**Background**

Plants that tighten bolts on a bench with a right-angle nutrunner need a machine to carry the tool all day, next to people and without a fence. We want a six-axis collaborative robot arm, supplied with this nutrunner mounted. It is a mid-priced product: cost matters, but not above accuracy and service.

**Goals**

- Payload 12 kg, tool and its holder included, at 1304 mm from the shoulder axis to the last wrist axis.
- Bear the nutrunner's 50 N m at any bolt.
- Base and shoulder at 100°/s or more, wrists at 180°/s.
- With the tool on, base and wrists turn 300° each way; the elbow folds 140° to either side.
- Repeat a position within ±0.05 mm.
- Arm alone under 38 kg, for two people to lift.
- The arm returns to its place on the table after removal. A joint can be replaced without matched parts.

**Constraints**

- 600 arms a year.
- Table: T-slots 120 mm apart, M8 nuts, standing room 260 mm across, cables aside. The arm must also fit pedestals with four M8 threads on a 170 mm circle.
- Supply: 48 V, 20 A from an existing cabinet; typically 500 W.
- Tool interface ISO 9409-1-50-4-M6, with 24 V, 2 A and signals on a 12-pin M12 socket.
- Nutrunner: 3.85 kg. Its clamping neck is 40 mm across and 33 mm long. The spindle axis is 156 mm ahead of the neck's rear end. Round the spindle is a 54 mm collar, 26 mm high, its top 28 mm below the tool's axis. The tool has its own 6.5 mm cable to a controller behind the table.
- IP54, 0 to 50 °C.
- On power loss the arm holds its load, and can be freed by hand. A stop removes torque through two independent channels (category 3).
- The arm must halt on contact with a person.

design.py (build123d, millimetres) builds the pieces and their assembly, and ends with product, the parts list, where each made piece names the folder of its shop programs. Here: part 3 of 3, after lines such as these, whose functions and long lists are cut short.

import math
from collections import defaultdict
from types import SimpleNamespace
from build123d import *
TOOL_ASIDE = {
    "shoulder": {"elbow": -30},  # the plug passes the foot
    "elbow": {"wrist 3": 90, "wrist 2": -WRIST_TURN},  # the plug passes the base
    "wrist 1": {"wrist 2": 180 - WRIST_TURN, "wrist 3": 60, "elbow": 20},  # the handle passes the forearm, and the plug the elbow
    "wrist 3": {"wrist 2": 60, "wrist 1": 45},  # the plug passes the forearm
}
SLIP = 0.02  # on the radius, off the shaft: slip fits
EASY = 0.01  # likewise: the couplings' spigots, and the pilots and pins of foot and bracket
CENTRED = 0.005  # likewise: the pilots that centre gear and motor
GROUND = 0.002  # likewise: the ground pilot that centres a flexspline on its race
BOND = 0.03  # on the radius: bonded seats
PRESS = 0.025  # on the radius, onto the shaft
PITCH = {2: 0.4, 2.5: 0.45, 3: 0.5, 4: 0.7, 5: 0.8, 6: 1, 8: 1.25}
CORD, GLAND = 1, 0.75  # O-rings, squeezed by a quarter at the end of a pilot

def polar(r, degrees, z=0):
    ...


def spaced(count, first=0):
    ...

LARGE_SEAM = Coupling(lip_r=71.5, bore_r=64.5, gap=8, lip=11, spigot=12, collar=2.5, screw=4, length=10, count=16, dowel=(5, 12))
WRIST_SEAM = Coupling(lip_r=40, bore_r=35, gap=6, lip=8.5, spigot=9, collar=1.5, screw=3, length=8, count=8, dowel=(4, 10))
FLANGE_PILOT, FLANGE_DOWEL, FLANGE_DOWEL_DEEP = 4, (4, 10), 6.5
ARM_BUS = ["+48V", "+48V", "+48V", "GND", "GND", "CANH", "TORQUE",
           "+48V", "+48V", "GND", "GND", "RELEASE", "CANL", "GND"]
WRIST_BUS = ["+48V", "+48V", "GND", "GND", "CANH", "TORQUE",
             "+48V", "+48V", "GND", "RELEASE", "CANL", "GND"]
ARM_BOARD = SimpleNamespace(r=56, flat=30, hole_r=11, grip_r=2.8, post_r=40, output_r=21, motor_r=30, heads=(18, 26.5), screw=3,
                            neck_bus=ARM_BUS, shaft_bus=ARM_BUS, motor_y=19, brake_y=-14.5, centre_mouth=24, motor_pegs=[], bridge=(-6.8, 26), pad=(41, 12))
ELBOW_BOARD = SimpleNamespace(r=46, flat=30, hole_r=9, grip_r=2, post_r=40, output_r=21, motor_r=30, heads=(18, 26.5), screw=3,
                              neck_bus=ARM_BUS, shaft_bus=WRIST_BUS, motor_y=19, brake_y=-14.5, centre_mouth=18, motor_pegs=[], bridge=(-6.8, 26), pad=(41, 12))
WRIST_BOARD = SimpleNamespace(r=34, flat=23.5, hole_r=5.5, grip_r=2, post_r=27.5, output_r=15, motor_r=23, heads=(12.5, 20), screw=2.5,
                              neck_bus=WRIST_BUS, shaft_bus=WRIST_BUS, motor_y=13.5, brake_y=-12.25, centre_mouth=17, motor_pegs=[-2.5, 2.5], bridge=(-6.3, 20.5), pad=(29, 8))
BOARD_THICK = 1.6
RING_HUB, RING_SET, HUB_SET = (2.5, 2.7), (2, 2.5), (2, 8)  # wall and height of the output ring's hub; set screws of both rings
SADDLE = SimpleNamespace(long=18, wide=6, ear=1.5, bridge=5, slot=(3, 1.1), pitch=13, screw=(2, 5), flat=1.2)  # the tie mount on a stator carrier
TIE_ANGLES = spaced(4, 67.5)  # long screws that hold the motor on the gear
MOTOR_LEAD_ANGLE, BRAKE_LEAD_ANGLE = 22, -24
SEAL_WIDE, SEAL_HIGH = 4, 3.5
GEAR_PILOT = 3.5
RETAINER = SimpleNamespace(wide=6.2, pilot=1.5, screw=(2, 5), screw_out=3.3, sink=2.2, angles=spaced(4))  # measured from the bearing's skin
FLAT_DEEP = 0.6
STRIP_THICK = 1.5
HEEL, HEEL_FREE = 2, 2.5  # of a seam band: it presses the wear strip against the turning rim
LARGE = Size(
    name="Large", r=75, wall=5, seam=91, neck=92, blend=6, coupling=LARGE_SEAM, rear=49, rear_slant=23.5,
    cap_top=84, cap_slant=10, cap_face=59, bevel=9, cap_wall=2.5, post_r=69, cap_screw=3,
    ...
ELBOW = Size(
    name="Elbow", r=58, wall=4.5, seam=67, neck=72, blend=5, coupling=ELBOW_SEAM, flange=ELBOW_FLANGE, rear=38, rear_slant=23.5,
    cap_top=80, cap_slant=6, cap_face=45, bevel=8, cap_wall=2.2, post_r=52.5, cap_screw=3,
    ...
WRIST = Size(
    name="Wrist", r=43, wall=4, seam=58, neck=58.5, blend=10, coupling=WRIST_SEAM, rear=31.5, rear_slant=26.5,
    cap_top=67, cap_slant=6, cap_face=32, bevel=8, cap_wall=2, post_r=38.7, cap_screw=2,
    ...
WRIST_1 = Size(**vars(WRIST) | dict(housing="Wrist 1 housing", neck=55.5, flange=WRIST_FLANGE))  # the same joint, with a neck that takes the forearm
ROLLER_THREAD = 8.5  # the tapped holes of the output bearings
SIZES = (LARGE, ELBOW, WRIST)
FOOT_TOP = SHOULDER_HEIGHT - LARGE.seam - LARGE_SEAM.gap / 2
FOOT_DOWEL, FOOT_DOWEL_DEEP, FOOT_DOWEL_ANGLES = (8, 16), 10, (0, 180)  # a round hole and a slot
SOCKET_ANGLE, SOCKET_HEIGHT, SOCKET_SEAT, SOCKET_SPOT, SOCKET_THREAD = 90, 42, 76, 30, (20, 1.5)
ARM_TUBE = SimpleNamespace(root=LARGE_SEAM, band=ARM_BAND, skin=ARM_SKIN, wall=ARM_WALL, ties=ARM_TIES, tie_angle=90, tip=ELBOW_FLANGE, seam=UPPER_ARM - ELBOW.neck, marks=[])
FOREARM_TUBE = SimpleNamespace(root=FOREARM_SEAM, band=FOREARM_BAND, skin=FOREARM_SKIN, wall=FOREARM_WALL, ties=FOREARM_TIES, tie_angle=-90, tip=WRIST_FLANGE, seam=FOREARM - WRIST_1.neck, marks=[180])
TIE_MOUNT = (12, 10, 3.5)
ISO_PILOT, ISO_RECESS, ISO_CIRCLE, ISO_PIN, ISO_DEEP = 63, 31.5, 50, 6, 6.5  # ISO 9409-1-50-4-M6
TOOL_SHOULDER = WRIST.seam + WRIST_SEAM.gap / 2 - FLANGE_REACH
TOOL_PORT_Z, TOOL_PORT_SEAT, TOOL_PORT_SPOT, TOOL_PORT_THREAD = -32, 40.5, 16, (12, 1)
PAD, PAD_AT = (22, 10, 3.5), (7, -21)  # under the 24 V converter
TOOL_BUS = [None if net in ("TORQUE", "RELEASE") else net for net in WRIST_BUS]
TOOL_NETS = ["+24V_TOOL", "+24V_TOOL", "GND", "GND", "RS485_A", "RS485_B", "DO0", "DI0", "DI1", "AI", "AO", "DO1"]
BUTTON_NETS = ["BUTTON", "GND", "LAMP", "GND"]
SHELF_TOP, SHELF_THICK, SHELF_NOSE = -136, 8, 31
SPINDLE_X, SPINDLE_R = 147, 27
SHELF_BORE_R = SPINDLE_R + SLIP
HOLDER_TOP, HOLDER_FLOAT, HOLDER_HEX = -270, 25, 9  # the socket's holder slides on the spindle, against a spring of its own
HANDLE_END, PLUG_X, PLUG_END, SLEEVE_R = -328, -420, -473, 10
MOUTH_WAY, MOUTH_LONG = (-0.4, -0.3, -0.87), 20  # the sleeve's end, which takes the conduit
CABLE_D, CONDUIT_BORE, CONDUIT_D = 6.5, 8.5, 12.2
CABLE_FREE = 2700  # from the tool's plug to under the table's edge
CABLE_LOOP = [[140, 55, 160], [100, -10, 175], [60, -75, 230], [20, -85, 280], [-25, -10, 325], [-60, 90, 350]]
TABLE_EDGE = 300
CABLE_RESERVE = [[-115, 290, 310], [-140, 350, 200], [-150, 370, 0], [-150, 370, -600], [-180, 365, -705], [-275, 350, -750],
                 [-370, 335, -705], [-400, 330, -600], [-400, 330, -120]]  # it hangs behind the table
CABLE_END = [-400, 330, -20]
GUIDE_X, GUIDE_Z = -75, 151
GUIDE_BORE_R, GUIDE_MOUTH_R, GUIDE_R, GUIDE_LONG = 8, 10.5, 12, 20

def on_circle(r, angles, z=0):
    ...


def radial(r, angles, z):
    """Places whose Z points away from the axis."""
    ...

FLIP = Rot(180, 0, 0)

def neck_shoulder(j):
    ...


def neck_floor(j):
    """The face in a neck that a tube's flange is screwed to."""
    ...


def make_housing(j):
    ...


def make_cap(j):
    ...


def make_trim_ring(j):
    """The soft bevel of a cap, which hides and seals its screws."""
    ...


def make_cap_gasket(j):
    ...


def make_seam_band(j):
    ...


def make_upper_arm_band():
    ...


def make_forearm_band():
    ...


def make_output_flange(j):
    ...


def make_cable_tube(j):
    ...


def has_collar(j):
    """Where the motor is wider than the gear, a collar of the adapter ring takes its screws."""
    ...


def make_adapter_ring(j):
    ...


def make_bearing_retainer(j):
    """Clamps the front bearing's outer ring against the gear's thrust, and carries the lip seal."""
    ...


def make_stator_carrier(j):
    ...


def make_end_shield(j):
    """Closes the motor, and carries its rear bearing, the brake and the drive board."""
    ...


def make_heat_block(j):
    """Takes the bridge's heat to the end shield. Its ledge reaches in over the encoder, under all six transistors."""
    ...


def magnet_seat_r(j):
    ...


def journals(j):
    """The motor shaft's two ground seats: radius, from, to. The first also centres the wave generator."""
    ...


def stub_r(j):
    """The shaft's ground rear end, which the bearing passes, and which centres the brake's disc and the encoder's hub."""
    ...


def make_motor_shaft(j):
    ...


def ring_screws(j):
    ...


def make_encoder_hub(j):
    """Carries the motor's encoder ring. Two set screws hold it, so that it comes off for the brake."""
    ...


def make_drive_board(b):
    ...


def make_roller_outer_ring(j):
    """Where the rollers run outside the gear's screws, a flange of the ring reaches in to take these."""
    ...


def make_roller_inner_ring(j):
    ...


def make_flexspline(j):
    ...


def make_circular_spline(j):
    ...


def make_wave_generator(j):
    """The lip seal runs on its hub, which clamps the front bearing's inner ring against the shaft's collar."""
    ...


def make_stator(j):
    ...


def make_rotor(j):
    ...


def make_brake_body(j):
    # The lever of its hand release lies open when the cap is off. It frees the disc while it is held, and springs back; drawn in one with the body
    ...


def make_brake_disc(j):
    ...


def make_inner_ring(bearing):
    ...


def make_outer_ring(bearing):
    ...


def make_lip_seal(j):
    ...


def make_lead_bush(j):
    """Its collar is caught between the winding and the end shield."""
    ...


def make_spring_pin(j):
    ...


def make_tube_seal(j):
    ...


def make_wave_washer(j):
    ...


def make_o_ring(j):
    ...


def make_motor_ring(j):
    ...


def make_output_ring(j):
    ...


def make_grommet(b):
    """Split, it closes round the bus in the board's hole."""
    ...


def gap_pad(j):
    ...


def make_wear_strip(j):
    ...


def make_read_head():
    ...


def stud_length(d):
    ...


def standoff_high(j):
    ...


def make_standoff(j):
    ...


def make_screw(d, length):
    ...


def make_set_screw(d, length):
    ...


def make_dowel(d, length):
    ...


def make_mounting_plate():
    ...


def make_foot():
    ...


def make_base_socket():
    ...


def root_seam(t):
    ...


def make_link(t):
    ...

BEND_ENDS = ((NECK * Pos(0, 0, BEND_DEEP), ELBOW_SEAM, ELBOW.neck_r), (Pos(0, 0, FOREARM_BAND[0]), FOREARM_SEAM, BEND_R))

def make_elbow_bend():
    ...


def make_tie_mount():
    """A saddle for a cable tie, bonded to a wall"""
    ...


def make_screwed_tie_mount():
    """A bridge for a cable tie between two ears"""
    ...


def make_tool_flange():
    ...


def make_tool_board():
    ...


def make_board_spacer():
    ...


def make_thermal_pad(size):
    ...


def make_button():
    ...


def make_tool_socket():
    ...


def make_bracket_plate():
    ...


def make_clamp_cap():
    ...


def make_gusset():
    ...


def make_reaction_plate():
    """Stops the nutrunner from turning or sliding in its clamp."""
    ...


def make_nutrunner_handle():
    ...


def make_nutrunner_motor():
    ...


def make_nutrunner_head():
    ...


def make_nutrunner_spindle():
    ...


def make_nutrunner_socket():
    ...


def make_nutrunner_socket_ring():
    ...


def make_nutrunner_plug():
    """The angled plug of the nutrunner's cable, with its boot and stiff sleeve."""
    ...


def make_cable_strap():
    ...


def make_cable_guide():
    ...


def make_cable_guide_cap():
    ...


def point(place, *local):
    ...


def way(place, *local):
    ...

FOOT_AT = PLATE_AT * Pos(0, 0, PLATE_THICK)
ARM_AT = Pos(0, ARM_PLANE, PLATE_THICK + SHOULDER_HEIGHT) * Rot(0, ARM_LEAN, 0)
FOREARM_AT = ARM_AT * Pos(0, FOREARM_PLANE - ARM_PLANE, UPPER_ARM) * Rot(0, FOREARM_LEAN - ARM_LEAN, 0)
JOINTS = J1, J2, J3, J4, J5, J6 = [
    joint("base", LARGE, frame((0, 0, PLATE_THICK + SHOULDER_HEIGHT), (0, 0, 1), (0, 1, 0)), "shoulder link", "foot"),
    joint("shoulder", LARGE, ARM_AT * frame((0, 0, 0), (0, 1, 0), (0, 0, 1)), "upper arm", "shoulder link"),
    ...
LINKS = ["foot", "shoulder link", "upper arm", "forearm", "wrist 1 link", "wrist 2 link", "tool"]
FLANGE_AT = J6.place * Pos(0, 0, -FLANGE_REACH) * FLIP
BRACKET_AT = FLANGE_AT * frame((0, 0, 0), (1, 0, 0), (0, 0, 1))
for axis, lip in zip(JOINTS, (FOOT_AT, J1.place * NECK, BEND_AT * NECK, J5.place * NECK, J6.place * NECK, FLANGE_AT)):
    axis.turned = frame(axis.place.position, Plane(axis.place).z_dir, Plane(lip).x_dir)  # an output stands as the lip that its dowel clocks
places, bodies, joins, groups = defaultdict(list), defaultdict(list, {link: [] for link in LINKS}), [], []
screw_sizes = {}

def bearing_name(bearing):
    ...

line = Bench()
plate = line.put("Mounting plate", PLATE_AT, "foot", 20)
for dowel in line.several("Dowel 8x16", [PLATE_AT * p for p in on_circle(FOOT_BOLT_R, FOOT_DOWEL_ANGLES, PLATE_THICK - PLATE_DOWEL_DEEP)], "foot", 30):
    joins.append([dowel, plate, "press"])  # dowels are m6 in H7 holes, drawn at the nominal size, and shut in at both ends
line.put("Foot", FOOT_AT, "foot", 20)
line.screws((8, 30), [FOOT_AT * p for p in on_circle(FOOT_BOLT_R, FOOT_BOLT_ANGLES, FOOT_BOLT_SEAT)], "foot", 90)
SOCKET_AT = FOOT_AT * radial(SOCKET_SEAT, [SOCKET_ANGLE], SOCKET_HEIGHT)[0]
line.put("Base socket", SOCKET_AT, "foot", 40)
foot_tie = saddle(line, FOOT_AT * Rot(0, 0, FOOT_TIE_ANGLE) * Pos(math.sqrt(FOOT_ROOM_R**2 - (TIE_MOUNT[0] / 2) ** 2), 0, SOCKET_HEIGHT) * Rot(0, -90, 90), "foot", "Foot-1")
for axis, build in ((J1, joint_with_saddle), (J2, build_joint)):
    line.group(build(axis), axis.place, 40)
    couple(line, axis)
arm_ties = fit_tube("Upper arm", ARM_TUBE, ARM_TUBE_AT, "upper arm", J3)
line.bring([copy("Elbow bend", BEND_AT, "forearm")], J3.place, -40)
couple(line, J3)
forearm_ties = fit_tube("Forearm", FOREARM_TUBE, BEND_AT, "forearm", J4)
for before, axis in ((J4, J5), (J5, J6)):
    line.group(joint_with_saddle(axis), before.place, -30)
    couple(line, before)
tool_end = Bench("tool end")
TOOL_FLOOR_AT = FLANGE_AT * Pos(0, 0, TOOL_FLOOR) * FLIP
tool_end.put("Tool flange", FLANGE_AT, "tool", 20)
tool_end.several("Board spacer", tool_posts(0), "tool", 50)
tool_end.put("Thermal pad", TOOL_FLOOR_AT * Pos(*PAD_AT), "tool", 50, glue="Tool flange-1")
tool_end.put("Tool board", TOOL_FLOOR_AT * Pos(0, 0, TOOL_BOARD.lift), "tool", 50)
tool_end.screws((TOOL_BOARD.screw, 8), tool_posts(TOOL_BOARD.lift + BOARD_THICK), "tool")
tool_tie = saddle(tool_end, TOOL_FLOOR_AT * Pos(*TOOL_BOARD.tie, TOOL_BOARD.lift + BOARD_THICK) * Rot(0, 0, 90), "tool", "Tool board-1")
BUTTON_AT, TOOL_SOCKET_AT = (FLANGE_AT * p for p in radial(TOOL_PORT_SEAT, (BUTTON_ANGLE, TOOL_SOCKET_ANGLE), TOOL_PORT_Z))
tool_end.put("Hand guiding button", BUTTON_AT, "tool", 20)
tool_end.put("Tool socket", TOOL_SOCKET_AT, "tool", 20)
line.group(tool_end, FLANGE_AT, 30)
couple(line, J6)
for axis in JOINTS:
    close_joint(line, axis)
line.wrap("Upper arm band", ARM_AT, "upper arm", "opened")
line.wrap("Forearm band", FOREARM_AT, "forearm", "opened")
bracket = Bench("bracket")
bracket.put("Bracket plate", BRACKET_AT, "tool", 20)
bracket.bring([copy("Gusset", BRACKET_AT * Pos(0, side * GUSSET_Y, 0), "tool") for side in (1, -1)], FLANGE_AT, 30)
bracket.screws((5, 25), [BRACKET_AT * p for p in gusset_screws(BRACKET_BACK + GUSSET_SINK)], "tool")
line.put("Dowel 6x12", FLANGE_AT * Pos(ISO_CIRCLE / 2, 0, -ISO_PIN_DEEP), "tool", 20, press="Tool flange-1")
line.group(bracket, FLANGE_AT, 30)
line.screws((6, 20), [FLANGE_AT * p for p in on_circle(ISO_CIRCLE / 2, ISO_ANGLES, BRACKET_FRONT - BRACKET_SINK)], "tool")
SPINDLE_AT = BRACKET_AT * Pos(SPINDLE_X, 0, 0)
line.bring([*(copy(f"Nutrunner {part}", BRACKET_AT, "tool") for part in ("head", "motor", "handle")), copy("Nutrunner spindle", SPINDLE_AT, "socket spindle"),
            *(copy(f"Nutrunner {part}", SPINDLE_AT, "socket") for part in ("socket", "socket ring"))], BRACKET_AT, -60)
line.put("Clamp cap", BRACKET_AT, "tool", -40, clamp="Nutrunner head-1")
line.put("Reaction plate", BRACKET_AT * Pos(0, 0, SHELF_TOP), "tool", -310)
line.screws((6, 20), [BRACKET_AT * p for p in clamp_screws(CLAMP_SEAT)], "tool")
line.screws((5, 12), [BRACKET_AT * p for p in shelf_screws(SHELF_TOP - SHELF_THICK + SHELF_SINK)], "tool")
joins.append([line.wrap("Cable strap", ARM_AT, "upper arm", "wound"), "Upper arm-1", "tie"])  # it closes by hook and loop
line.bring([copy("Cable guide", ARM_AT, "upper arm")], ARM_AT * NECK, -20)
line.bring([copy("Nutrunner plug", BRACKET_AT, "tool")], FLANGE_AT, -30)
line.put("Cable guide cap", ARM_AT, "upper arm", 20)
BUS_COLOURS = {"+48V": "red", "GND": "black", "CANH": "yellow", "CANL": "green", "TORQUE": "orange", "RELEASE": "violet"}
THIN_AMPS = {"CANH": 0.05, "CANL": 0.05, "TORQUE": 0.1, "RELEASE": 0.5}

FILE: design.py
TWISTED = {net: f", twisted pair with {mate}, 50 turns a metre, 120 ohm" for net, mate in (("CANH", "CANL"), ("CANL", "CANH"))}
BUNDLE_R = {20: 3.1, 24: 2.4}
TOOL_COLOURS = ["brown", "red", "blue", "black", "white", "green", "yellow", "grey", "pink", "violet", "orange", "white-green"]
MOTOR_LEADS = {"Large": ("AWG16 PTFE", 15), "Elbow": ("AWG18 PTFE", 9.5), "Wrist": ("AWG20 PTFE", 5)}
LEAD_LENGTHS = {"Large": (50, 30), "Elbow": (44, 30), "Wrist": (38, 30), "Tool": (26, 25)}
harnesses = []


def points(place, *local):
    return [point(place, *p) for p in local]


def down_the_tube(axis):
    j = axis.size
    return points(axis.place, (0, 0, 0), (0, 0, j.front + 3))


def into_the_neck(axis):
    j = axis.size
    return points(axis.place, *{"Large": [(54, 0, 60), (67, 0, 40), (75, 0, 12)],
                                "Elbow": [(48, 0, 60), (52, 0, 42), (53, 0, 24), (62, 0, 12), (82, 0, 6)], "Wrist": [(35.5, 0, 50), (38, 0, 33), (39, 0, 16), (47, 0, 7), (64, 0, 3)]}[j.name])


def bus_plug(axis, ref):
    end = {"board": axis.board, "ref": ref, "out": way(axis.place, *{"J1": (1, 0, 0), "J2": (0, 1, 0)}[ref]), "keyed": "like bus plugs of a board carry the same nets"}
    if ref == "J2":
        end["fitted_in_place"] = True  # the housing doesn't pass the tube
    return end


def bus(name, after, source, load, way_there, nets, amps, ties, crosses=None, plus="+48V"):
    """One length of the bus. It is tied to its saddles before they go in. Across a joint it lies in a loose braid, and twists between a grommet and a heat-stabilised tie."""
    gauge = 20 if nets is ARM_BUS else 24
    wires = [[plus if net == "+48V" else net, f"in.{pin}", f"out.{pin}", f"AWG{26 if net in THIN_AMPS else gauge} PTFE flex {BUS_COLOURS[net]}{TWISTED.get(net, '')}", THIN_AMPS.get(net, round(amps / nets.count(net), 2))]
             for pin, net in enumerate(nets, 1) if net]
    holds = {f"tie {k}": {"tie": mount, "after": mount, "at": point(place, 0, 0, TIE_MOUNT[2] + BUNDLE_R[gauge]), "along": way(place, 1, 0, 0)} for k, (mount, place) in enumerate(ties, 1)}
    if crosses:
        holds["grommet"] = {"by": crosses.grommet, "after": crosses.grommet, "at": point(crosses.place, 0, 0, crosses.size.board_z + BOARD_THICK / 2), "along": way(crosses.place, 0, 0, 1)}
    run = ["in", *way_there, "out"]
    first, *_, last = sorted(map(run.index, holds if crosses else ["in", *holds]))
    runs = [*[run[: first + 1]] * bool(first), {"via": run[first : last + 1], "cover": "braid"}, run[last:]]
    harnesses.append({"name": f"{name} bus", "after": after, "ends": {"in": source, "out": load}, "holds": holds, "runs": runs, "wires": wires})


def leads(name, after, unit, place, socket, length, way_there, wires, **more):
    """The wires that a bought unit comes with leave it along the Z of place."""
    end = {"on": unit, "by": "lead", "at": point(place, 0, 0, 0), "out": way(place, 0, 0, 1), "row": way(place, 0, 1, 0), **more}
    harnesses.append({"name": name, "after": after, "ends": {"unit": end, "board": socket}, "runs": [["unit", length, *way_there, "board"]],
                      "wires": [[net, f"unit.{pin}", f"board.{pin}", wire, amps] for pin, (net, wire, amps) in enumerate(wires, 1)]})


def bunched(place, r, count):
    return {str(pin): point(place, *polar(r, angle)) for pin, angle in enumerate(spaced(count), 1)}


for axis in JOINTS:
    j, at, b = axis.size, axis.place, axis.size.board
    (wire, amps), (motor_length, brake_length) = MOTOR_LEADS[j.name], LEAD_LENGTHS[j.name]
    winding = at * Pos(*polar(j.lead_r, MOTOR_LEAD_ANGLE, j.stack_rear + j.winding))
    leads(f"{axis.name.capitalize()} motor", f"@{axis.name} drive", axis.stator, winding, {"board": axis.board, "ref": "J3", "fitted_in_place": True}, motor_length,
          points(at, polar(j.lead_r, MOTOR_LEAD_ANGLE, j.cover_rear + 2), (1.52 * b.flat, b.motor_y, j.board_z - 2)),
          [(net, f"{wire} {colour}", amps) for net, colour in zip("UVW", ("brown", "black", "grey"))], pins=bunched(winding, j.lead_hole / 6, 3))
    leads(f"{axis.name.capitalize()} brake", f"@{axis.name} drive", axis.brake, at * radial(j.brake_r, [BRAKE_LEAD_ANGLE], j.brake_rear - 3)[0], {"board": axis.board, "ref": "J4"}, brake_length,
          points(at, (b.flat + 10, b.brake_y - 1, j.board_z - 3)), [("RELEASE", "AWG26 PTFE red", 0.17), ("BRAKE", "AWG26 PTFE blue", 0.17)], pitch=1.2)

SOCKET_BACK = SOCKET_AT * Pos(0, 0, -10) * FLIP
inlet = {"on": "Base socket-1", "by": "lead", "at": point(SOCKET_BACK, 0, 0, 0), "out": way(SOCKET_BACK, 0, 0, 1), "pins": bunched(SOCKET_BACK, 4, len(ARM_BUS))}
bus("Base", "@base joint", inlet, bus_plug(J1, "J2"), [75, "tie 1", 275, point(FOOT_AT, *polar(40, 185, SOCKET_HEIGHT + 10)), *down_the_tube(J1)[::-1], "grommet", 22], ARM_BUS, 20, [foot_tie], J1)
bus("Shoulder", "@shoulder joint", bus_plug(J1, "J1"), bus_plug(J2, "J2"), [65, *into_the_neck(J1)[:1], "tie 1", 188, *down_the_tube(J2)[::-1], "grommet", 22], ARM_BUS, 20, [J1.saddle], J2)
bus("Upper arm", "@upper arm tube", bus_plug(J2, "J1"), bus_plug(J3, "J1"), [225, *into_the_neck(J2)[:1], "tie 1", 250, "tie 2", 170, *into_the_neck(J3)[::-1]], ARM_BUS, 20, arm_ties)
bus("Forearm", "@forearm tube", bus_plug(J3, "J2"), bus_plug(J4, "J1"), [14, "grommet", 340, *down_the_tube(J3), point(FOREARM_AT, 0, 15, 15), "tie 1", 300, "tie 2", 140, *into_the_neck(J4)[::-1]], WRIST_BUS, 10, forearm_ties, J3, plus="+48V_WRIST>+48V")
for before, axis in ((J4, J5), (J5, J6)):
    bus(before.name.capitalize(), f"@{axis.name} joint", bus_plug(before, "J2"), bus_plug(axis, "J1"), [13, "grommet", 150, *down_the_tube(before), "tie 1", 41, *into_the_neck(axis)[:1]], WRIST_BUS, 10, [axis.saddle], before)
bus("Wrist 3", "@tool end", bus_plug(J6, "J2"), {"board": "Tool board-1", "ref": "J1", "after": "Tool board-1", "out": way(TOOL_FLOOR_AT, 0, -1, 0)},
    [13, "grommet", 145, *down_the_tube(J6), "tie 1", 33, point(TOOL_FLOOR_AT, -8, -24, 11)], TOOL_BUS, 1.2, [tool_tie], J6, "+48V>+48V_BUS")

BUTTON_BACK, TOOL_SOCKET_BACK = (place * Pos(0, 0, -8) * FLIP for place in (BUTTON_AT, TOOL_SOCKET_AT))
leads("Tool socket", "Tool socket-1", "Tool socket-1", TOOL_SOCKET_BACK, {"board": "Tool board-1", "ref": "J2"}, LEAD_LENGTHS["Tool"][0], points(TOOL_FLOOR_AT, (0, 23, 19)),
      [(net, f"AWG28 PTFE {colour}", 1 if net in ("+24V_TOOL", "GND") else 0.3) for net, colour in zip(TOOL_NETS, TOOL_COLOURS)], pins=bunched(TOOL_SOCKET_BACK, 2, 12))
leads("Button", "Hand guiding button-1", "Hand guiding button-1", BUTTON_BACK, {"board": "Tool board-1", "ref": "J3"}, LEAD_LENGTHS["Tool"][1], points(TOOL_FLOOR_AT, (24, 0, 19)),
      [(net, f"AWG28 PTFE {colour}", 0.02) for net, colour in zip(BUTTON_NETS, ("white", "black", "green", "blue"))], pitch=1)

harnesses.append({
    "name": "Nutrunner cable", "after": "Nutrunner plug-1",
    # A fine conduit keeps the cable from kinking, and slides and turns in the strap's guide. The arm draws it from a loop that hangs behind the table, whose weight takes it back.
    "ends": {"tool": {"on": "Nutrunner handle-1", "drawn": "Nutrunner plug-1", "by": "M23 8", "at": point(BRACKET_AT, PLUG_X, 0, PLUG_END), "out": way(BRACKET_AT, *MOUTH_WAY)},
             "controller": {"by": "open", "at": CABLE_END, "out": [0, 0, -1]}},
    "runs": [{"via": ["tool", CABLE_FREE, *CABLE_LOOP, *(point(ARM_AT, GUIDE_X, side * 1.5 * GUIDE_LONG, GUIDE_Z) for side in (-1, 0, 1)), *CABLE_RESERVE, "controller"],
              "cover": f"conduit {CONDUIT_BORE}"}],
    "cables": [{"kind": "black screened hybrid robot cable", "d": CABLE_D, "from": "tool", "to": "controller", "amps": 4}]})  # 4 x 0.34 for the motor, and a screened pair for the tool's electronics

# ================================================================ the list of pieces
WHITE, CAP_WHITE, OLIVE, BRIGHT, BLACK = "#f1f0ec paint", "#f1f0ec plastic", "#6a6852 plastic", "aluminium", "#1c1c1e anodised"
WROUGHT, STRONG, CAST = "aluminium 6061-T6", "aluminium 7075-T6", "aluminium A356"  # the castings are A356-T6, heat treated before machining
pieces = {}


def made(name, material, finish):
    pieces[name] = {"folder": name.lower().replace(" ", "_"), "material": material, "finish": finish}


def bought(name, sold_as, material, finish, grams=None, **more):
    pieces[name] = {"bought": sold_as, "material": material, "finish": finish, **({"grams": grams} if grams else {}), **more}


def thread(male, d, pitch, start, end):
    return {"male": male, "d": d, "pitch": pitch, "from": [0, 0, start], "to": [0, 0, end]}


def tapped(d, deep, mouths):
    return [{"male": False, "d": d, "pitch": PITCH[d], "from": point(mouth, 0, 0, 0), "to": point(mouth, 0, 0, -deep)} for mouth in mouths]


# Ratings, and grams of: circular spline, flexspline, wave generator; outer and inner ring; stator, rotor; brake, disc
CATALOGUE = {
    "Large": ("850 W 3.3 N m 2400 rpm", "4 N m", (450, 110, 330), (920, 930), (900, 350), (390, 25)),
    "Elbow": ("530 W 1.7 N m 3000 rpm", "1.8 N m", (195, 70, 155), (300, 320), (480, 145), (215, 20)),
    "Wrist": ("250 W 0.7 N m 3500 rpm", "0.7 N m", (125, 50, 85), (200, 195), (185, 60), (100, 10)),
}

for j in SIZES:
    rating, holding, gear_grams, roller_grams, motor_grams, brake_grams = CATALOGUE[j.name]
    made(j.housing, CAST, WHITE)
    made(f"{j.name} cap", "PC-ABS V0", CAP_WHITE)
    made(f"{j.name} trim ring", "silicone", OLIVE)
    made(f"{j.name} seam band", "rubber NBR", OLIVE)  # 40 Shore A, so that its heel presses lightly
    made(f"{j.name} cap gasket", "foam", "light grey plastic")  # closed-cell silicone sponge
    made(f"{j.name} output flange", STRONG, BRIGHT)
    made(f"{j.name} cable tube", "stainless steel 304", "stainless steel")  # hard drawn
    made(f"{j.name} motor shaft", "alloy steel 42CrMo4", "blackened steel")
    for part in ("adapter ring", "stator carrier", "end shield", "encoder hub", "bearing retainer", "heat block"):
        made(f"{j.name} {part}", WROUGHT, BRIGHT)
    for part, grams in zip(("circular spline", "flexspline", "wave generator"), gear_grams):
        bought(f"{j.name} {part}", f"strain wave reducer, cup type, size {j.gear_size}, ratio {j.ratio}:1 (CSG-{j.gear_size}-{j.ratio}), hub, pilots and holes to order, cup bore H5", "steel", "steel", grams)
    for part, grams in zip(("outer", "inner"), roller_grams):
        bought(f"{j.name} output bearing {part} ring", "crossed roller bearing {}x{}x{}, sealed, bore H5 and mounting holes to order".format(*j.roller), "bearing steel", "steel", grams)
    for part, grams, finish in zip(("stator", "rotor"), motor_grams, ("copper", "blackened steel")):
        bought(f"{j.name} {part}", f"frameless brushless motor {2 * j.stator_r:g}x{j.stack}, 48 V {rating}, rotor bore H7", "steel", finish, grams)
    for part, grams in zip(("brake", "brake disc"), brake_grams):  # 1.4 to 1.7 times the joint's rated torque, so that a stop spares the gear
        bought(f"{j.name} {part}", f"spring-applied power-off brake {holding}, 24 V 2 W, over-excited to open, with spring-return hand release, disc floating on its hub, bore and flats H8", "steel", "blackened steel", grams)
    bought(f"{j.name} motor encoder ring", f"magnetic encoder ring, nonius track, 17 bit, {2 * j.board.motor_r} mm", "steel", "dark grey plastic", 9)
    bought(f"{j.name} output encoder ring", f"magnetic absolute encoder ring with set-screw hub, nonius track, 19 bit, {2 * j.tube_r - 1:g}x{2 * j.board.output_r}", "steel", "dark grey plastic", 9 if j is WRIST else 14,
           threads=tapped(RING_SET[0], RING_HUB[0], ring_screws(j)))
    pieces[f"{j.name} output bearing outer ring"]["threads"] = tapped(j.gear_screw[0], ROLLER_THREAD, on_circle(j.gear_screw_r, j.gear_angles, j.web_front))
    if not has_collar(j):
        pieces[f"{j.name} circular spline"]["threads"] = tapped(j.tie[0], j.gear_wide, on_circle(j.cover_screw_r, TIE_ANGLES, j.gear_rear))
    bought(f"{j.name} grommet", f"split grommet for a {2 * j.board.hole_r:g} mm hole in {BOARD_THICK} mm, bore {2 * j.board.grip_r:g}", "silicone", "black rubber")
    bought(f"{j.name} gap pad", "soft thermal gap pad {}x{}x{}, 3 W/mK, adhesive on one side".format(*gap_pad(j)), "silicone", "grey rubber")
    bought(f"{j.name} lip seal", f"shaft lip seal {2 * (j.seal_r - SEAL_HIGH):g}x{2 * j.seal_r:g}x{SEAL_WIDE} FKM", "rubber FKM", "brown rubber")
    bought(f"{j.name} wave washer", f"wave spring washer for a {j.rear_bearing[1]} mm bore, free height 2", "spring steel", "blackened steel")
    bought(f"Lead bush {j.lead_hole}", f"insulating bush {j.lead_hole}x{j.cover} with collar", "PA6", "black plastic")
    bought(f"{j.name} spring pin", "slotted spring pin ISO 8752 {}x{}".format(*j.pin), "spring steel", "blackened steel")
    bought(f"{j.name} tube seal", f"PTFE rotary seal ring, scarf cut, for a {2 * j.tube_r + 1:g} mm bore", "PTFE", "white plastic", flexible=True)
    bought(f"{j.name} wear strip", f"polyester-filled PTFE guide strip {j.coupling.gap - HEEL}x{STRIP_THICK}, for a {2 * j.coupling.lip_r:g} mm groove", "PTFE", "white plastic", flexible=True)
    bought(f"{j.name} standoff", f"hex standoff M{j.screw}x{standoff_high(j)}, male and female", "brass", "brass",
           threads=[thread(True, j.screw, PITCH[j.screw], 0, -stud_length(j.screw)), thread(False, j.screw, PITCH[j.screw], standoff_high(j), standoff_high(j) - 8)])
    pieces[f"{j.name} O-ring"] = {"bought": f"ORING {2 * (j.pilot_r - CORD)}x{CORD}"}
    for b in (j.front_bearing, j.rear_bearing, j.tube_bearing):
        for part in ("inner", "outer"):
            bought(f"{bearing_name(b)} {part} ring", "deep groove ball {}-ZZ C3, {}x{}x{}".format(bearing_name(b).lower(), *b), "bearing steel", "steel")
for name in ("Upper arm", "Elbow bend", "Forearm", WRIST_1.housing):
    made(name, CAST, WHITE)
for name in ("Mounting plate", "Foot", "Tool flange"):
    made(name, WROUGHT, BRIGHT)
for name in ("Upper arm band", "Forearm band"):
    made(name, "silicone", OLIVE)
for name in ("Bracket plate", "Clamp cap", "Gusset", "Reaction plate"):
    made(name, WROUGHT, BLACK)
for name in ("Arm drive board", "Elbow drive board", "Wrist drive board", "Tool board"):
    made(name, "FR4", "green")
for name, size in screw_sizes.items():
    pieces[name] = {"bought": "ISO4762 M{}x{}".format(*size)}
for size in (FOOT_DOWEL, (ISO_PIN, 12), LARGE_SEAM.dowel, WRIST_SEAM.dowel, FLANGE_DOWEL, *(j.clock for j in SIZES)):
    pieces["Dowel {}x{}".format(*size)] = {"bought": "ISO2338 {}x{}".format(*size)}
for size in (HUB_SET, RING_SET):
    pieces["Set screw M{}x{}, nylon patch".format(*size)] = {"bought": "ISO4026 M{}x{}".format(*size)}
bought("Thermal pad", "thermal gap pad {}x{}x{}, 3 W/mK, adhesive on one side".format(*PAD), "silicone", "grey rubber")
bought("Encoder read head", "magnetic nonius encoder read head, 3.3 V, SPI", "plastic", "black plastic", 0.2)
bought("Tie mount", "cable tie saddle {}x{}x{}, heat stabilised, for bonding".format(*TIE_MOUNT), "PA6", "white plastic")
bought("Screwed tie mount", f"two-hole cable tie mount {SADDLE.long}x{SADDLE.wide}x{TIE_MOUNT[2]}, for M{SADDLE.screw[0]} screws", "aluminium", BRIGHT)
bought("Board spacer", "round spacer 2.7x5x3", "brass", "brass")
bought("Base socket", "M23 hybrid panel socket, 48 V 28 A, sealed, with leads", "brass", "nickel", 60, threads=[thread(True, *SOCKET_THREAD, 0, -10)])
bought("Tool socket", "M12 panel socket, 12 pins, sealed, with leads", "brass", "nickel", 12, threads=[thread(True, *TOOL_PORT_THREAD, 0, -8)])
bought("Hand guiding button", "push button 12 mm, IP65, green ring lamp, with leads", "stainless steel", "#58b46c plastic", 8, threads=[thread(True, *TOOL_PORT_THREAD, 0, -8)])
for part, material, finish, grams in (("head", "steel", "#2e2b29 paint", 1940), ("motor", "aluminium", "#8c2a30 paint", 700), ("handle", "PA6-GF30", "black plastic", 500),
                                      ("plug", "PA6-GF30", "black plastic", 450), ("spindle", "steel", "blackened steel", 36), ("socket", "steel", "blackened steel", 223), ("socket ring", "steel", "steel", 1)):
    bought(f"Nutrunner {part}", "electric angle nutrunner, servo motor with resolver, 50 N m, 600 rpm, with long spindle and spring-loaded socket holder", material, finish, grams)
for part, material, finish in (("strap", "fabric", "black fabric"), ("guide", "PA6", "black plastic"), ("guide cap", "PA6", "black plastic")):
    bought(f"Cable {part}", f"sliding cable holder for cobot arms, {2 * GUIDE_BORE_R} mm bore, with snap cap and hook-and-loop strap", material, finish)


def fit(place, r, z, size):
    return {"at": point(place, *polar(r, 5, z)), "size": size, "ra": 0.8}


def faces(*stations):
    """Faces in the chains that set the encoders' gap, the wave washer's room and the squeeze of the seals."""
    return [{"at": point(HERE, *polar(r, 11, z)), "place": 0.04} for r, z in stations]


def lip_fit(c, shoulder):
    return fit(shoulder, c.bore_r, c.lip - 2, "H7")


def spigot_fit(c, z):
    return fit(Rot(0, 0, 90), c.bore_r - EASY, z, "h6")


def housing_fits(j):
    neck = fit(neck_floor(j), j.flange.pilot_r, FLANGE_PILOT / 2, "H7") if j.flange else lip_fit(j.coupling, neck_shoulder(j))
    return [fit(HERE, j.roller[1] / 2, j.web_front - 1, "H6"), fit(HERE, j.pilot_r, j.web_rear - 2, "H6"), neck, *faces((j.gear_r - 1, j.web_front), (j.gear_r - 1, j.web_rear), (j.r - 1, j.rim))]


def link_fits(t):
    return [spigot_fit(t.root, root_seam(t)), fit(HERE, t.tip.pilot_r - EASY, t.seam + FLANGE_PILOT / 2, "h6")]


HERE, close_features = Location(), {}
for j in SIZES:
    c, seat, collar = j.coupling, j.roller[0] / 2, journals(j)[0][2]
    for part, features in {
        "housing": housing_fits(j),
        "output flange": [spigot_fit(c, -j.seam), fit(HERE, seat, j.lip_end, "JS6"), *faces((c.lip_r - 2, j.race), (c.lip_r - 2, j.lip_end), (seat + 0.7, j.front + 2))],
        "cable tube": [fit(HERE, seat + PRESS, j.lip_end, "js6"), fit(HERE, seat - GROUND, j.web_front, "h5"),
                       fit(HERE, j.tube_r - SLIP, j.tube_seat + 2, "js7"), fit(HERE, j.tube_r - 0.5 - EASY, j.ring_face, "h7"), *faces((seat + 0.5, j.front + 2))],
        "adapter ring": [fit(HERE, j.pilot_r - CENTRED, j.web_rear - 2, "h6"), fit(HERE, j.pilot_r, j.gear_front - 2, "H6"),
                         *faces((j.gear_r - 1, j.web_rear), (j.gear_r - 1, j.gear_front), (j.pilot_r - 0.7, j.web_front + GLAND), (j.pilot_r - 0.7, j.gear_front - GEAR_PILOT - GLAND))],
        "stator carrier": [fit(HERE, j.pilot_r, j.gear_rear + 2, "H6"), fit(HERE, j.seal_r, collar - 2, "H6"), fit(HERE, j.stator_r + BOND, j.stack_rear, "H6"), fit(HERE, j.seal_r + RETAINER.pilot, j.recess + 0.7, "H7"),
                           *faces((j.cover_screw_r, j.gear_rear), (j.cover_screw_r, j.carrier_rear), (j.seal_r - 0.7, collar), (j.pilot_r - 0.7, j.recess))],
        "bearing retainer": [fit(HERE, j.seal_r + RETAINER.pilot - SLIP, j.recess + 0.5, "h7"), fit(HERE, j.seal_r, j.seal_front + 2, "H8")],
        "end shield": [fit(HERE, j.rear_bearing[1] / 2, j.rear_seat + 2, "H6"), fit(HERE, j.stator_r + BOND - CENTRED, j.carrier_rear - 0.5, "h6"), *faces((j.cover_screw_r, j.carrier_rear), (j.cover_screw_r, j.cover_rear))],
        "motor shaft": [*(fit(HERE, r, end - 2, "js5") for r, _, end in journals(j)), fit(HERE, j.tube_bearing[1] / 2 + SLIP, j.tube_seat + 2, "JS7"),
                        fit(Rot(0, 0, 90), stub_r(j), j.brake_rear, "h6"), fit(HERE, magnet_seat_r(j) - BOND, j.stack_rear - 2, "h7"),
                        *({"at": [side * (j.rear_bearing[0] / 2 - FLAT_DEEP), 0, j.brake_rear], "place": 0.02} for side in (1, -1)),
                        *faces((j.front_bearing[0] / 2 + 1, collar), (j.rear_bearing[0] / 2 + 0.4, j.rear_seat))],
        "encoder hub": [fit(HERE, j.rear_bearing[0] / 2, j.hub_front + 2, "H7"), fit(HERE, j.board.output_r + 2 - BOND, j.ring_seat + 0.5, "h7"), *faces((j.board.motor_r - 2, j.ring_seat))],
    }.items():
        close_features[f"{j.name} {part}"] = features
close_features |= {
    "Foot": [lip_fit(LARGE_SEAM, Pos(0, 0, FOOT_TOP))],
    "Upper arm": link_fits(ARM_TUBE),
    "Elbow bend": [lip_fit(c, end) for end, c, _ in BEND_ENDS],
    "Forearm": link_fits(FOREARM_TUBE),
    WRIST_1.housing: housing_fits(WRIST_1),
    "Tool flange": [lip_fit(WRIST_SEAM, Pos(0, 0, TOOL_SHOULDER) * FLIP), fit(HERE, ISO_PILOT / 2, -ISO_DEEP / 2, "h8"), fit(HERE, ISO_RECESS / 2, -ISO_DEEP / 2, "H7"), fit(Pos(ISO_CIRCLE / 2, 0), ISO_PIN / 2, -ISO_DEEP / 2, "H7")],
    "Bracket plate": [fit(Rot(0, -90, 0), ISO_PILOT / 2 + EASY, 3, "H7"), fit(Pos(0, 0, ISO_CIRCLE / 2) * Rot(0, -90, 0), ISO_PIN / 2 + EASY, -3, "H7")],
    "Reaction plate": [fit(Pos(SPINDLE_X, 0), SHELF_BORE_R, -SHELF_THICK / 2, "H7")],
}
tolerances = {name: {"general": "ISO 2768-fK", "features": features} for name, features in close_features.items()}


def over_bolt(base, shoulder, elbow, swing, tilt=0, pushed=0):
    """The first wrist undoes the lean of the arm; tilt is for a bolt that stands at a slant. The bolt pushes the socket in, which follows it down."""
    return {"base": base, "shoulder": shoulder, "elbow": elbow, "wrist 1": shoulder + elbow, "wrist 2": swing, "wrist 3": tilt, "socket float": pushed}


SHOW = [
    {"move": over_bolt(0, 0.5, 6, 0, pushed=15), "seconds": 0.5},
    {"move": {"nutrunner": 1080, "socket float": 0}, "seconds": 0.7},
    {"move": over_bolt(0, 0, -5, 0), "seconds": 0.4},
    {"move": over_bolt(-55, 16, -20, -30, 10), "seconds": 1.4},
    {"move": over_bolt(-54, 16.5, -13, -29, 10, pushed=15), "seconds": 0.5},
    {"move": {"nutrunner": 2160, "socket float": 0}, "seconds": 0.7},
    {"move": over_bolt(-55, 16, -20, -30, 10), "seconds": 0.4},
    {"move": over_bolt(0, 0, 0, 0), "seconds": 1.4},
]


def copies(piece, shape):
    return [place * shape for place in places[piece]]


if __name__ == "__main__":
    assembly = Compound(children=[
        *copies("Mounting plate", make_mounting_plate()),  # Mounting plate
        *copies("Foot", make_foot()),  # Foot
        *copies("Base socket", make_base_socket()),  # Base socket
        *copies("Lead bush 8", make_lead_bush(LARGE)),  # Lead bush 8
        *copies("Arm drive board", make_drive_board(ARM_BOARD)),  # Arm drive board
        *copies("Encoder read head", make_read_head()),  # Encoder read head
        *copies("Upper arm", make_link(ARM_TUBE)),  # Upper arm
        *copies("Tie mount", make_tie_mount()),  # Tie mount
        *copies("Screwed tie mount", make_screwed_tie_mount()),  # Screwed tie mount
        *copies("Elbow bend", make_elbow_bend()),  # Elbow bend
        *copies("Forearm", make_link(FOREARM_TUBE)),  # Forearm
        *copies("Lead bush 5", make_lead_bush(WRIST)),  # Lead bush 5
        *copies("Wrist drive board", make_drive_board(WRIST_BOARD)),  # Wrist drive board
        *copies("Elbow drive board", make_drive_board(ELBOW_BOARD)),  # Elbow drive board
        *copies("Tool flange", make_tool_flange()),  # Tool flange
        *copies("Board spacer", make_board_spacer()),  # Board spacer
        *copies("Thermal pad", make_thermal_pad(PAD)),  # Thermal pad
        *copies("Tool board", make_tool_board()),  # Tool board
        *copies("Hand guiding button", make_button()),  # Hand guiding button
        *copies("Tool socket", make_tool_socket()),  # Tool socket
        *copies("Upper arm band", make_upper_arm_band()),  # Upper arm band
        *copies("Forearm band", make_forearm_band()),  # Forearm band
        *copies("Bracket plate", make_bracket_plate()),  # Bracket plate
        *copies("Gusset", make_gusset()),  # Gusset
        *copies("Nutrunner head", make_nutrunner_head()),  # Nutrunner head
        *copies("Nutrunner motor", make_nutrunner_motor()),  # Nutrunner motor
        *copies("Nutrunner handle", make_nutrunner_handle()),  # Nutrunner handle
        *copies("Nutrunner spindle", make_nutrunner_spindle()),  # Nutrunner spindle
        *copies("Nutrunner socket", make_nutrunner_socket()),  # Nutrunner socket
        *copies("Nutrunner socket ring", make_nutrunner_socket_ring()),  # Nutrunner socket ring
        *copies("Clamp cap", make_clamp_cap()),  # Clamp cap
        *copies("Reaction plate", make_reaction_plate()),  # Reaction plate
        *copies("Nutrunner plug", make_nutrunner_plug()),  # Nutrunner plug
        *copies("Cable strap", make_cable_strap()),  # Cable strap
        *copies("Cable guide", make_cable_guide()),  # Cable guide
        *copies("Cable guide cap", make_cable_guide_cap()),  # Cable guide cap
        *copies("Large motor shaft", make_motor_shaft(LARGE)),  # Large motor shaft
        *copies("Large rotor", make_rotor(LARGE)),  # Large rotor
        *copies("Large end shield", make_end_shield(LARGE)),  # Large end shield
        *copies("Large stator carrier", make_stator_carrier(LARGE)),  # Large stator carrier
        *copies("Large bearing retainer", make_bearing_retainer(LARGE)),  # Large bearing retainer
        *copies("Large heat block", make_heat_block(LARGE)),  # Large heat block
        *copies("Large gap pad", make_thermal_pad(gap_pad(LARGE))),  # Large gap pad
        *copies("Large grommet", make_grommet(LARGE.board)),  # Large grommet
        *copies("Large lip seal", make_lip_seal(LARGE)),  # Large lip seal
        *copies("Large stator", make_stator(LARGE)),  # Large stator
        *copies("Large wave washer", make_wave_washer(LARGE)),  # Large wave washer
        *copies("Large brake", make_brake_body(LARGE)),  # Large brake
        *copies("Large brake disc", make_brake_disc(LARGE)),  # Large brake disc
        *copies("Large standoff", make_standoff(LARGE)),  # Large standoff
        *copies("Large encoder hub", make_encoder_hub(LARGE)),  # Large encoder hub
        *copies("Large motor encoder ring", make_motor_ring(LARGE)),  # Large motor encoder ring
        *copies("Large wave generator", make_wave_generator(LARGE)),  # Large wave generator
        *copies("Large output flange", make_output_flange(LARGE)),  # Large output flange
        *copies("Large cable tube", make_cable_tube(LARGE)),  # Large cable tube
        *copies("Large output bearing inner ring", make_roller_inner_ring(LARGE)),  # Large output bearing inner ring
        *copies("Large output bearing outer ring", make_roller_outer_ring(LARGE)),  # Large output bearing outer ring
        *copies("Large flexspline", make_flexspline(LARGE)),  # Large flexspline
        *copies("Large spring pin", make_spring_pin(LARGE)),  # Large spring pin
        *copies("Large tube seal", make_tube_seal(LARGE)),  # Large tube seal
        *copies("Large housing", make_housing(LARGE)),  # Large housing
        *copies("Large adapter ring", make_adapter_ring(LARGE)),  # Large adapter ring
        *copies("Large O-ring", make_o_ring(LARGE)),  # Large O-ring
        *copies("Large circular spline", make_circular_spline(LARGE)),  # Large circular spline
        *copies("Large output encoder ring", make_output_ring(LARGE)),  # Large output encoder ring
        *copies("Large wear strip", make_wear_strip(LARGE)),  # Large wear strip
        *copies("Large seam band", make_seam_band(LARGE)),  # Large seam band
        *copies("Large cap gasket", make_cap_gasket(LARGE)),  # Large cap gasket
        *copies("Large cap", make_cap(LARGE)),  # Large cap
        *copies("Large trim ring", make_trim_ring(LARGE)),  # Large trim ring
        *copies("Elbow motor shaft", make_motor_shaft(ELBOW)),  # Elbow motor shaft
        *copies("Elbow rotor", make_rotor(ELBOW)),  # Elbow rotor
        *copies("Elbow end shield", make_end_shield(ELBOW)),  # Elbow end shield
        *copies("Elbow stator carrier", make_stator_carrier(ELBOW)),  # Elbow stator carrier
        *copies("Elbow bearing retainer", make_bearing_retainer(ELBOW)),  # Elbow bearing retainer
        *copies("Elbow heat block", make_heat_block(ELBOW)),  # Elbow heat block
        *copies("Elbow gap pad", make_thermal_pad(gap_pad(ELBOW))),  # Elbow gap pad
        *copies("Elbow grommet", make_grommet(ELBOW.board)),  # Elbow grommet
        *copies("Elbow lip seal", make_lip_seal(ELBOW)),  # Elbow lip seal
        *copies("Elbow stator", make_stator(ELBOW)),  # Elbow stator
        *copies("Elbow wave washer", make_wave_washer(ELBOW)),  # Elbow wave washer
        *copies("Elbow brake", make_brake_body(ELBOW)),  # Elbow brake
        *copies("Elbow brake disc", make_brake_disc(ELBOW)),  # Elbow brake disc
        *copies("Elbow standoff", make_standoff(ELBOW)),  # Elbow standoff
        *copies("Elbow encoder hub", make_encoder_hub(ELBOW)),  # Elbow encoder hub
        *copies("Elbow motor encoder ring", make_motor_ring(ELBOW)),  # Elbow motor encoder ring
        *copies("Elbow wave generator", make_wave_generator(ELBOW)),  # Elbow wave generator
        *copies("Elbow output flange", make_output_flange(ELBOW)),  # Elbow output flange
        *copies("Elbow cable tube", make_cable_tube(ELBOW)),  # Elbow cable tube
        *copies("Elbow output bearing inner ring", make_roller_inner_ring(ELBOW)),  # Elbow output bearing inner ring
        *copies("Elbow output bearing outer ring", make_roller_outer_ring(ELBOW)),  # Elbow output bearing outer ring
        *copies("Elbow flexspline", make_flexspline(ELBOW)),  # Elbow flexspline
        *copies("Elbow spring pin", make_spring_pin(ELBOW)),  # Elbow spring pin
        *copies("Elbow tube seal", make_tube_seal(ELBOW)),  # Elbow tube seal
        *copies("Elbow housing", make_housing(ELBOW)),  # Elbow housing
        *copies("Elbow adapter ring", make_adapter_ring(ELBOW)),  # Elbow adapter ring
        *copies("Elbow O-ring", make_o_ring(ELBOW)),  # Elbow O-ring
        *copies("Elbow circular spline", make_circular_spline(ELBOW)),  # Elbow circular spline
        *copies("Elbow output encoder ring", make_output_ring(ELBOW)),  # Elbow output encoder ring
        *copies("Elbow wear strip", make_wear_strip(ELBOW)),  # Elbow wear strip
        *copies("Elbow seam band", make_seam_band(ELBOW)),  # Elbow seam band
        *copies("Elbow cap gasket", make_cap_gasket(ELBOW)),  # Elbow cap gasket
        *copies("Elbow cap", make_cap(ELBOW)),  # Elbow cap
        *copies("Elbow trim ring", make_trim_ring(ELBOW)),  # Elbow trim ring
        *copies("Wrist motor shaft", make_motor_shaft(WRIST)),  # Wrist motor shaft
        *copies("Wrist rotor", make_rotor(WRIST)),  # Wrist rotor
        *copies("Wrist end shield", make_end_shield(WRIST)),  # Wrist end shield
        *copies("Wrist stator carrier", make_stator_carrier(WRIST)),  # Wrist stator carrier
        *copies("Wrist bearing retainer", make_bearing_retainer(WRIST)),  # Wrist bearing retainer
        *copies("Wrist heat block", make_heat_block(WRIST)),  # Wrist heat block
        *copies("Wrist gap pad", make_thermal_pad(gap_pad(WRIST))),  # Wrist gap pad
        *copies("Wrist grommet", make_grommet(WRIST.board)),  # Wrist grommet
        *copies("Wrist lip seal", make_lip_seal(WRIST)),  # Wrist lip seal
        *copies("Wrist stator", make_stator(WRIST)),  # Wrist stator
        *copies("Wrist wave washer", make_wave_washer(WRIST)),  # Wrist wave washer
        *copies("Wrist brake", make_brake_body(WRIST)),  # Wrist brake
        *copies("Wrist brake disc", make_brake_disc(WRIST)),  # Wrist brake disc
        *copies("Wrist standoff", make_standoff(WRIST)),  # Wrist standoff
        *copies("Wrist encoder hub", make_encoder_hub(WRIST)),  # Wrist encoder hub
        *copies("Wrist motor encoder ring", make_motor_ring(WRIST)),  # Wrist motor encoder ring
        *copies("Wrist wave generator", make_wave_generator(WRIST)),  # Wrist wave generator
        *copies("Wrist output flange", make_output_flange(WRIST)),  # Wrist output flange
        *copies("Wrist cable tube", make_cable_tube(WRIST)),  # Wrist cable tube
        *copies("Wrist output bearing inner ring", make_roller_inner_ring(WRIST)),  # Wrist output bearing inner ring
        *copies("Wrist output bearing outer ring", make_roller_outer_ring(WRIST)),  # Wrist output bearing outer ring
        *copies("Wrist flexspline", make_flexspline(WRIST)),  # Wrist flexspline
        *copies("Wrist spring pin", make_spring_pin(WRIST)),  # Wrist spring pin
        *copies("Wrist tube seal", make_tube_seal(WRIST)),  # Wrist tube seal
        *copies("Wrist 1 housing", make_housing(WRIST_1)),  # Wrist 1 housing
        *copies("Wrist housing", make_housing(WRIST)),  # Wrist housing
        *copies("Wrist adapter ring", make_adapter_ring(WRIST)),  # Wrist adapter ring
        *copies("Wrist O-ring", make_o_ring(WRIST)),  # Wrist O-ring
        *copies("Wrist circular spline", make_circular_spline(WRIST)),  # Wrist circular spline
        *copies("Wrist output encoder ring", make_output_ring(WRIST)),  # Wrist output encoder ring
        *copies("Wrist wear strip", make_wear_strip(WRIST)),  # Wrist wear strip
        *copies("Wrist seam band", make_seam_band(WRIST)),  # Wrist seam band
        *copies("Wrist cap gasket", make_cap_gasket(WRIST)),  # Wrist cap gasket
        *copies("Wrist cap", make_cap(WRIST)),  # Wrist cap
        *copies("Wrist trim ring", make_trim_ring(WRIST)),  # Wrist trim ring
        *copies("Bearing 6808 inner ring", make_inner_ring(LARGE.front_bearing)),  # Bearing 6808 inner ring
        *copies("Bearing 6808 outer ring", make_outer_ring(LARGE.front_bearing)),  # Bearing 6808 outer ring
        *copies("Bearing 6705 inner ring", make_inner_ring(LARGE.tube_bearing)),  # Bearing 6705 inner ring
        *copies("Bearing 6705 outer ring", make_outer_ring(LARGE.tube_bearing)),  # Bearing 6705 outer ring
        *copies("Bearing 6807 inner ring", make_inner_ring(ELBOW.front_bearing)),  # Bearing 6807 inner ring
        *copies("Bearing 6807 outer ring", make_outer_ring(ELBOW.front_bearing)),  # Bearing 6807 outer ring
        *copies("Bearing 6805 inner ring", make_inner_ring(WRIST.front_bearing)),  # Bearing 6805 inner ring
        *copies("Bearing 6805 outer ring", make_outer_ring(WRIST.front_bearing)),  # Bearing 6805 outer ring
        *copies("Bearing 6704 inner ring", make_inner_ring(ELBOW.tube_bearing)),  # Bearing 6704 inner ring
        *copies("Bearing 6704 outer ring", make_outer_ring(ELBOW.tube_bearing)),  # Bearing 6704 outer ring
        *copies("Bearing 6702 inner ring", make_inner_ring(WRIST.tube_bearing)),  # Bearing 6702 inner ring
        *copies("Bearing 6702 outer ring", make_outer_ring(WRIST.tube_bearing)),  # Bearing 6702 outer ring
        *copies("Dowel 8x16", make_dowel(8, 16)),  # Dowel 8x16
        *copies("Dowel 6x12", make_dowel(6, 12)),  # Dowel 6x12
        *copies("Dowel 4x50", make_dowel(4, 50)),  # Dowel 4x50
        *copies("Dowel 4x40", make_dowel(4, 40)),  # Dowel 4x40
        *copies("Dowel 3x36", make_dowel(3, 36)),  # Dowel 3x36
        *copies("Dowel 5x12", make_dowel(5, 12)),  # Dowel 5x12
        *copies("Dowel 4x10", make_dowel(4, 10)),  # Dowel 4x10
        *copies("Set screw M2x8, nylon patch", make_set_screw(2, 8)),  # Set screw M2x8, nylon patch
        *copies("Set screw M2x2.5, nylon patch", make_set_screw(2, 2.5)),  # Set screw M2x2.5, nylon patch
        *copies("Screw M2x5, thread lock", make_screw(2, 5)),  # Screw M2x5, thread lock
        *copies("Screw M2x10, nylon patch", make_screw(2, 10)),  # Screw M2x10, nylon patch
        *copies("Screw M2.5x8, thread lock", make_screw(2.5, 8)),  # Screw M2.5x8, thread lock
        *copies("Screw M2.5x12, thread lock", make_screw(2.5, 12)),  # Screw M2.5x12, thread lock
        *copies("Screw M3x8, thread lock", make_screw(3, 8)),  # Screw M3x8, thread lock
        *copies("Screw M3x12, nylon patch", make_screw(3, 12)),  # Screw M3x12, nylon patch
        *copies("Screw M3x12, thread lock", make_screw(3, 12)),  # Screw M3x12, thread lock
        *copies("Screw M3x16, thread lock", make_screw(3, 16)),  # Screw M3x16, thread lock
        *copies("Screw M3x35, thread lock", make_screw(3, 35)),  # Screw M3x35, thread lock
        *copies("Screw M3x40, thread lock", make_screw(3, 40)),  # Screw M3x40, thread lock
        *copies("Screw M3x55, thread lock", make_screw(3, 55)),  # Screw M3x55, thread lock
        *copies("Screw M3x60, thread lock", make_screw(3, 60)),  # Screw M3x60, thread lock
        *copies("Screw M4x10, thread lock", make_screw(4, 10)),  # Screw M4x10, thread lock
        *copies("Screw M4x16, thread lock", make_screw(4, 16)),  # Screw M4x16, thread lock
        *copies("Screw M4x40, thread lock", make_screw(4, 40)),  # Screw M4x40, thread lock
        *copies("Screw M5x12, thread lock", make_screw(5, 12)),  # Screw M5x12, thread lock
        *copies("Screw M5x20, thread lock", make_screw(5, 20)),  # Screw M5x20, thread lock
        *copies("Screw M5x25, thread lock", make_screw(5, 25)),  # Screw M5x25, thread lock
        *copies("Screw M5x30, thread lock", make_screw(5, 30)),  # Screw M5x30, thread lock
        *copies("Screw M5x50, thread lock", make_screw(5, 50)),  # Screw M5x50, thread lock
        *copies("Screw M6x20, thread lock", make_screw(6, 20)),  # Screw M6x20, thread lock
        *copies("Screw M6x35, thread lock", make_screw(6, 35)),  # Screw M6x35, thread lock
        *copies("Screw M8x30, thread lock", make_screw(8, 30)),  # Screw M8x30, thread lock
        *copies("Screw M8x40, thread lock", make_screw(8, 40)),  # Screw M8x40, thread lock
    ])

    ARM_GRAMS, PLATE_GRAMS = 33500, 1450
    NUTRUNNER_GRAMS = 5200  # with its bracket; an estimate

    product = {
        "name": "Six-axis collaborative robot arm, 12 kg, with nutrunner",
        "yearly": 600,
        "pieces": pieces,
        "bodies": bodies,
        "joins": joins,
        "joints": [
            *({"name": a.name, "type": "hinge", "on": on, "moves": moves, "at": point(a.place, 0, 0, a.size.race), "axis": way(a.place, 0, 0, 1), "range": a.travel,
               **({"after": TOOL_ASIDE[a.name]} if a.name in TOOL_ASIDE else {})} for a, on, moves in zip(JOINTS, LINKS, LINKS[1:])),
            *({"name": a.rotor, "type": "hinge", "on": a.case, "moves": a.rotor, "at": point(a.place, 0, 0, a.size.stack_front), "axis": way(a.place, 0, 0, 1)} for a in JOINTS),
            {"name": "nutrunner", "type": "hinge", "on": "tool", "moves": "socket spindle", "at": point(SPINDLE_AT, 0, 0, -300), "axis": way(SPINDLE_AT, 0, 0, -1)},
            {"name": "socket float", "type": "slide", "on": "socket spindle", "moves": "socket", "at": point(SPINDLE_AT, 0, 0, HOLDER_TOP), "axis": way(SPINDLE_AT, 0, 0, 1), "range": [0, HOLDER_FLOAT], "holds_by": "load"},
        ],
        "stops": [{"joint": "socket float", "at": end, "between": ["Nutrunner socket-1", "Nutrunner spindle-1"]} for end in (0, HOLDER_FLOAT)],
        "couples": [{"follows": a.rotor, "drive": a.name, "ratio": a.size.ratio * (1 if a.case == moves else -1), "between": [a.cam, a.cup], "unit": True} for a, moves in zip(JOINTS, LINKS[1:])],
        "drives": [  # rated: within the gear's mean torque, and within motor x ratio x 0.8
            *({"joint": a.name, "by": [a.stator, a.magnets], "rated": a.size.rated, "peak": a.size.peak, "speed": a.size.speed, "brake": True} for a in JOINTS),
            {"joint": "nutrunner", "by": ["Nutrunner head-1", "Nutrunner spindle-1"], "rated": 40, "peak": 50, "speed": 3600},
        ],
        "tools": [{"on": "Tool flange-1", "at": point(FLANGE_AT, 0, 0, 0), "payload_kg": 12}],
        "harnesses": harnesses,
        "order": groups + line.steps,
        "show": SHOW,
        "tolerances": tolerances,
        "stands": False,
        "mounted": ["Mounting plate-1"],
        "edge": [0, 1, TABLE_EDGE],
        "spec": {"grams": ARM_GRAMS + PLATE_GRAMS + NUTRUNNER_GRAMS, "volts": 48, "watts": 500, "ip": 54, "celsius": [0, 50], "mates": [["Tool flange-1", "PCD 50"], ["Foot-1", "PCD 170"]]},
    }
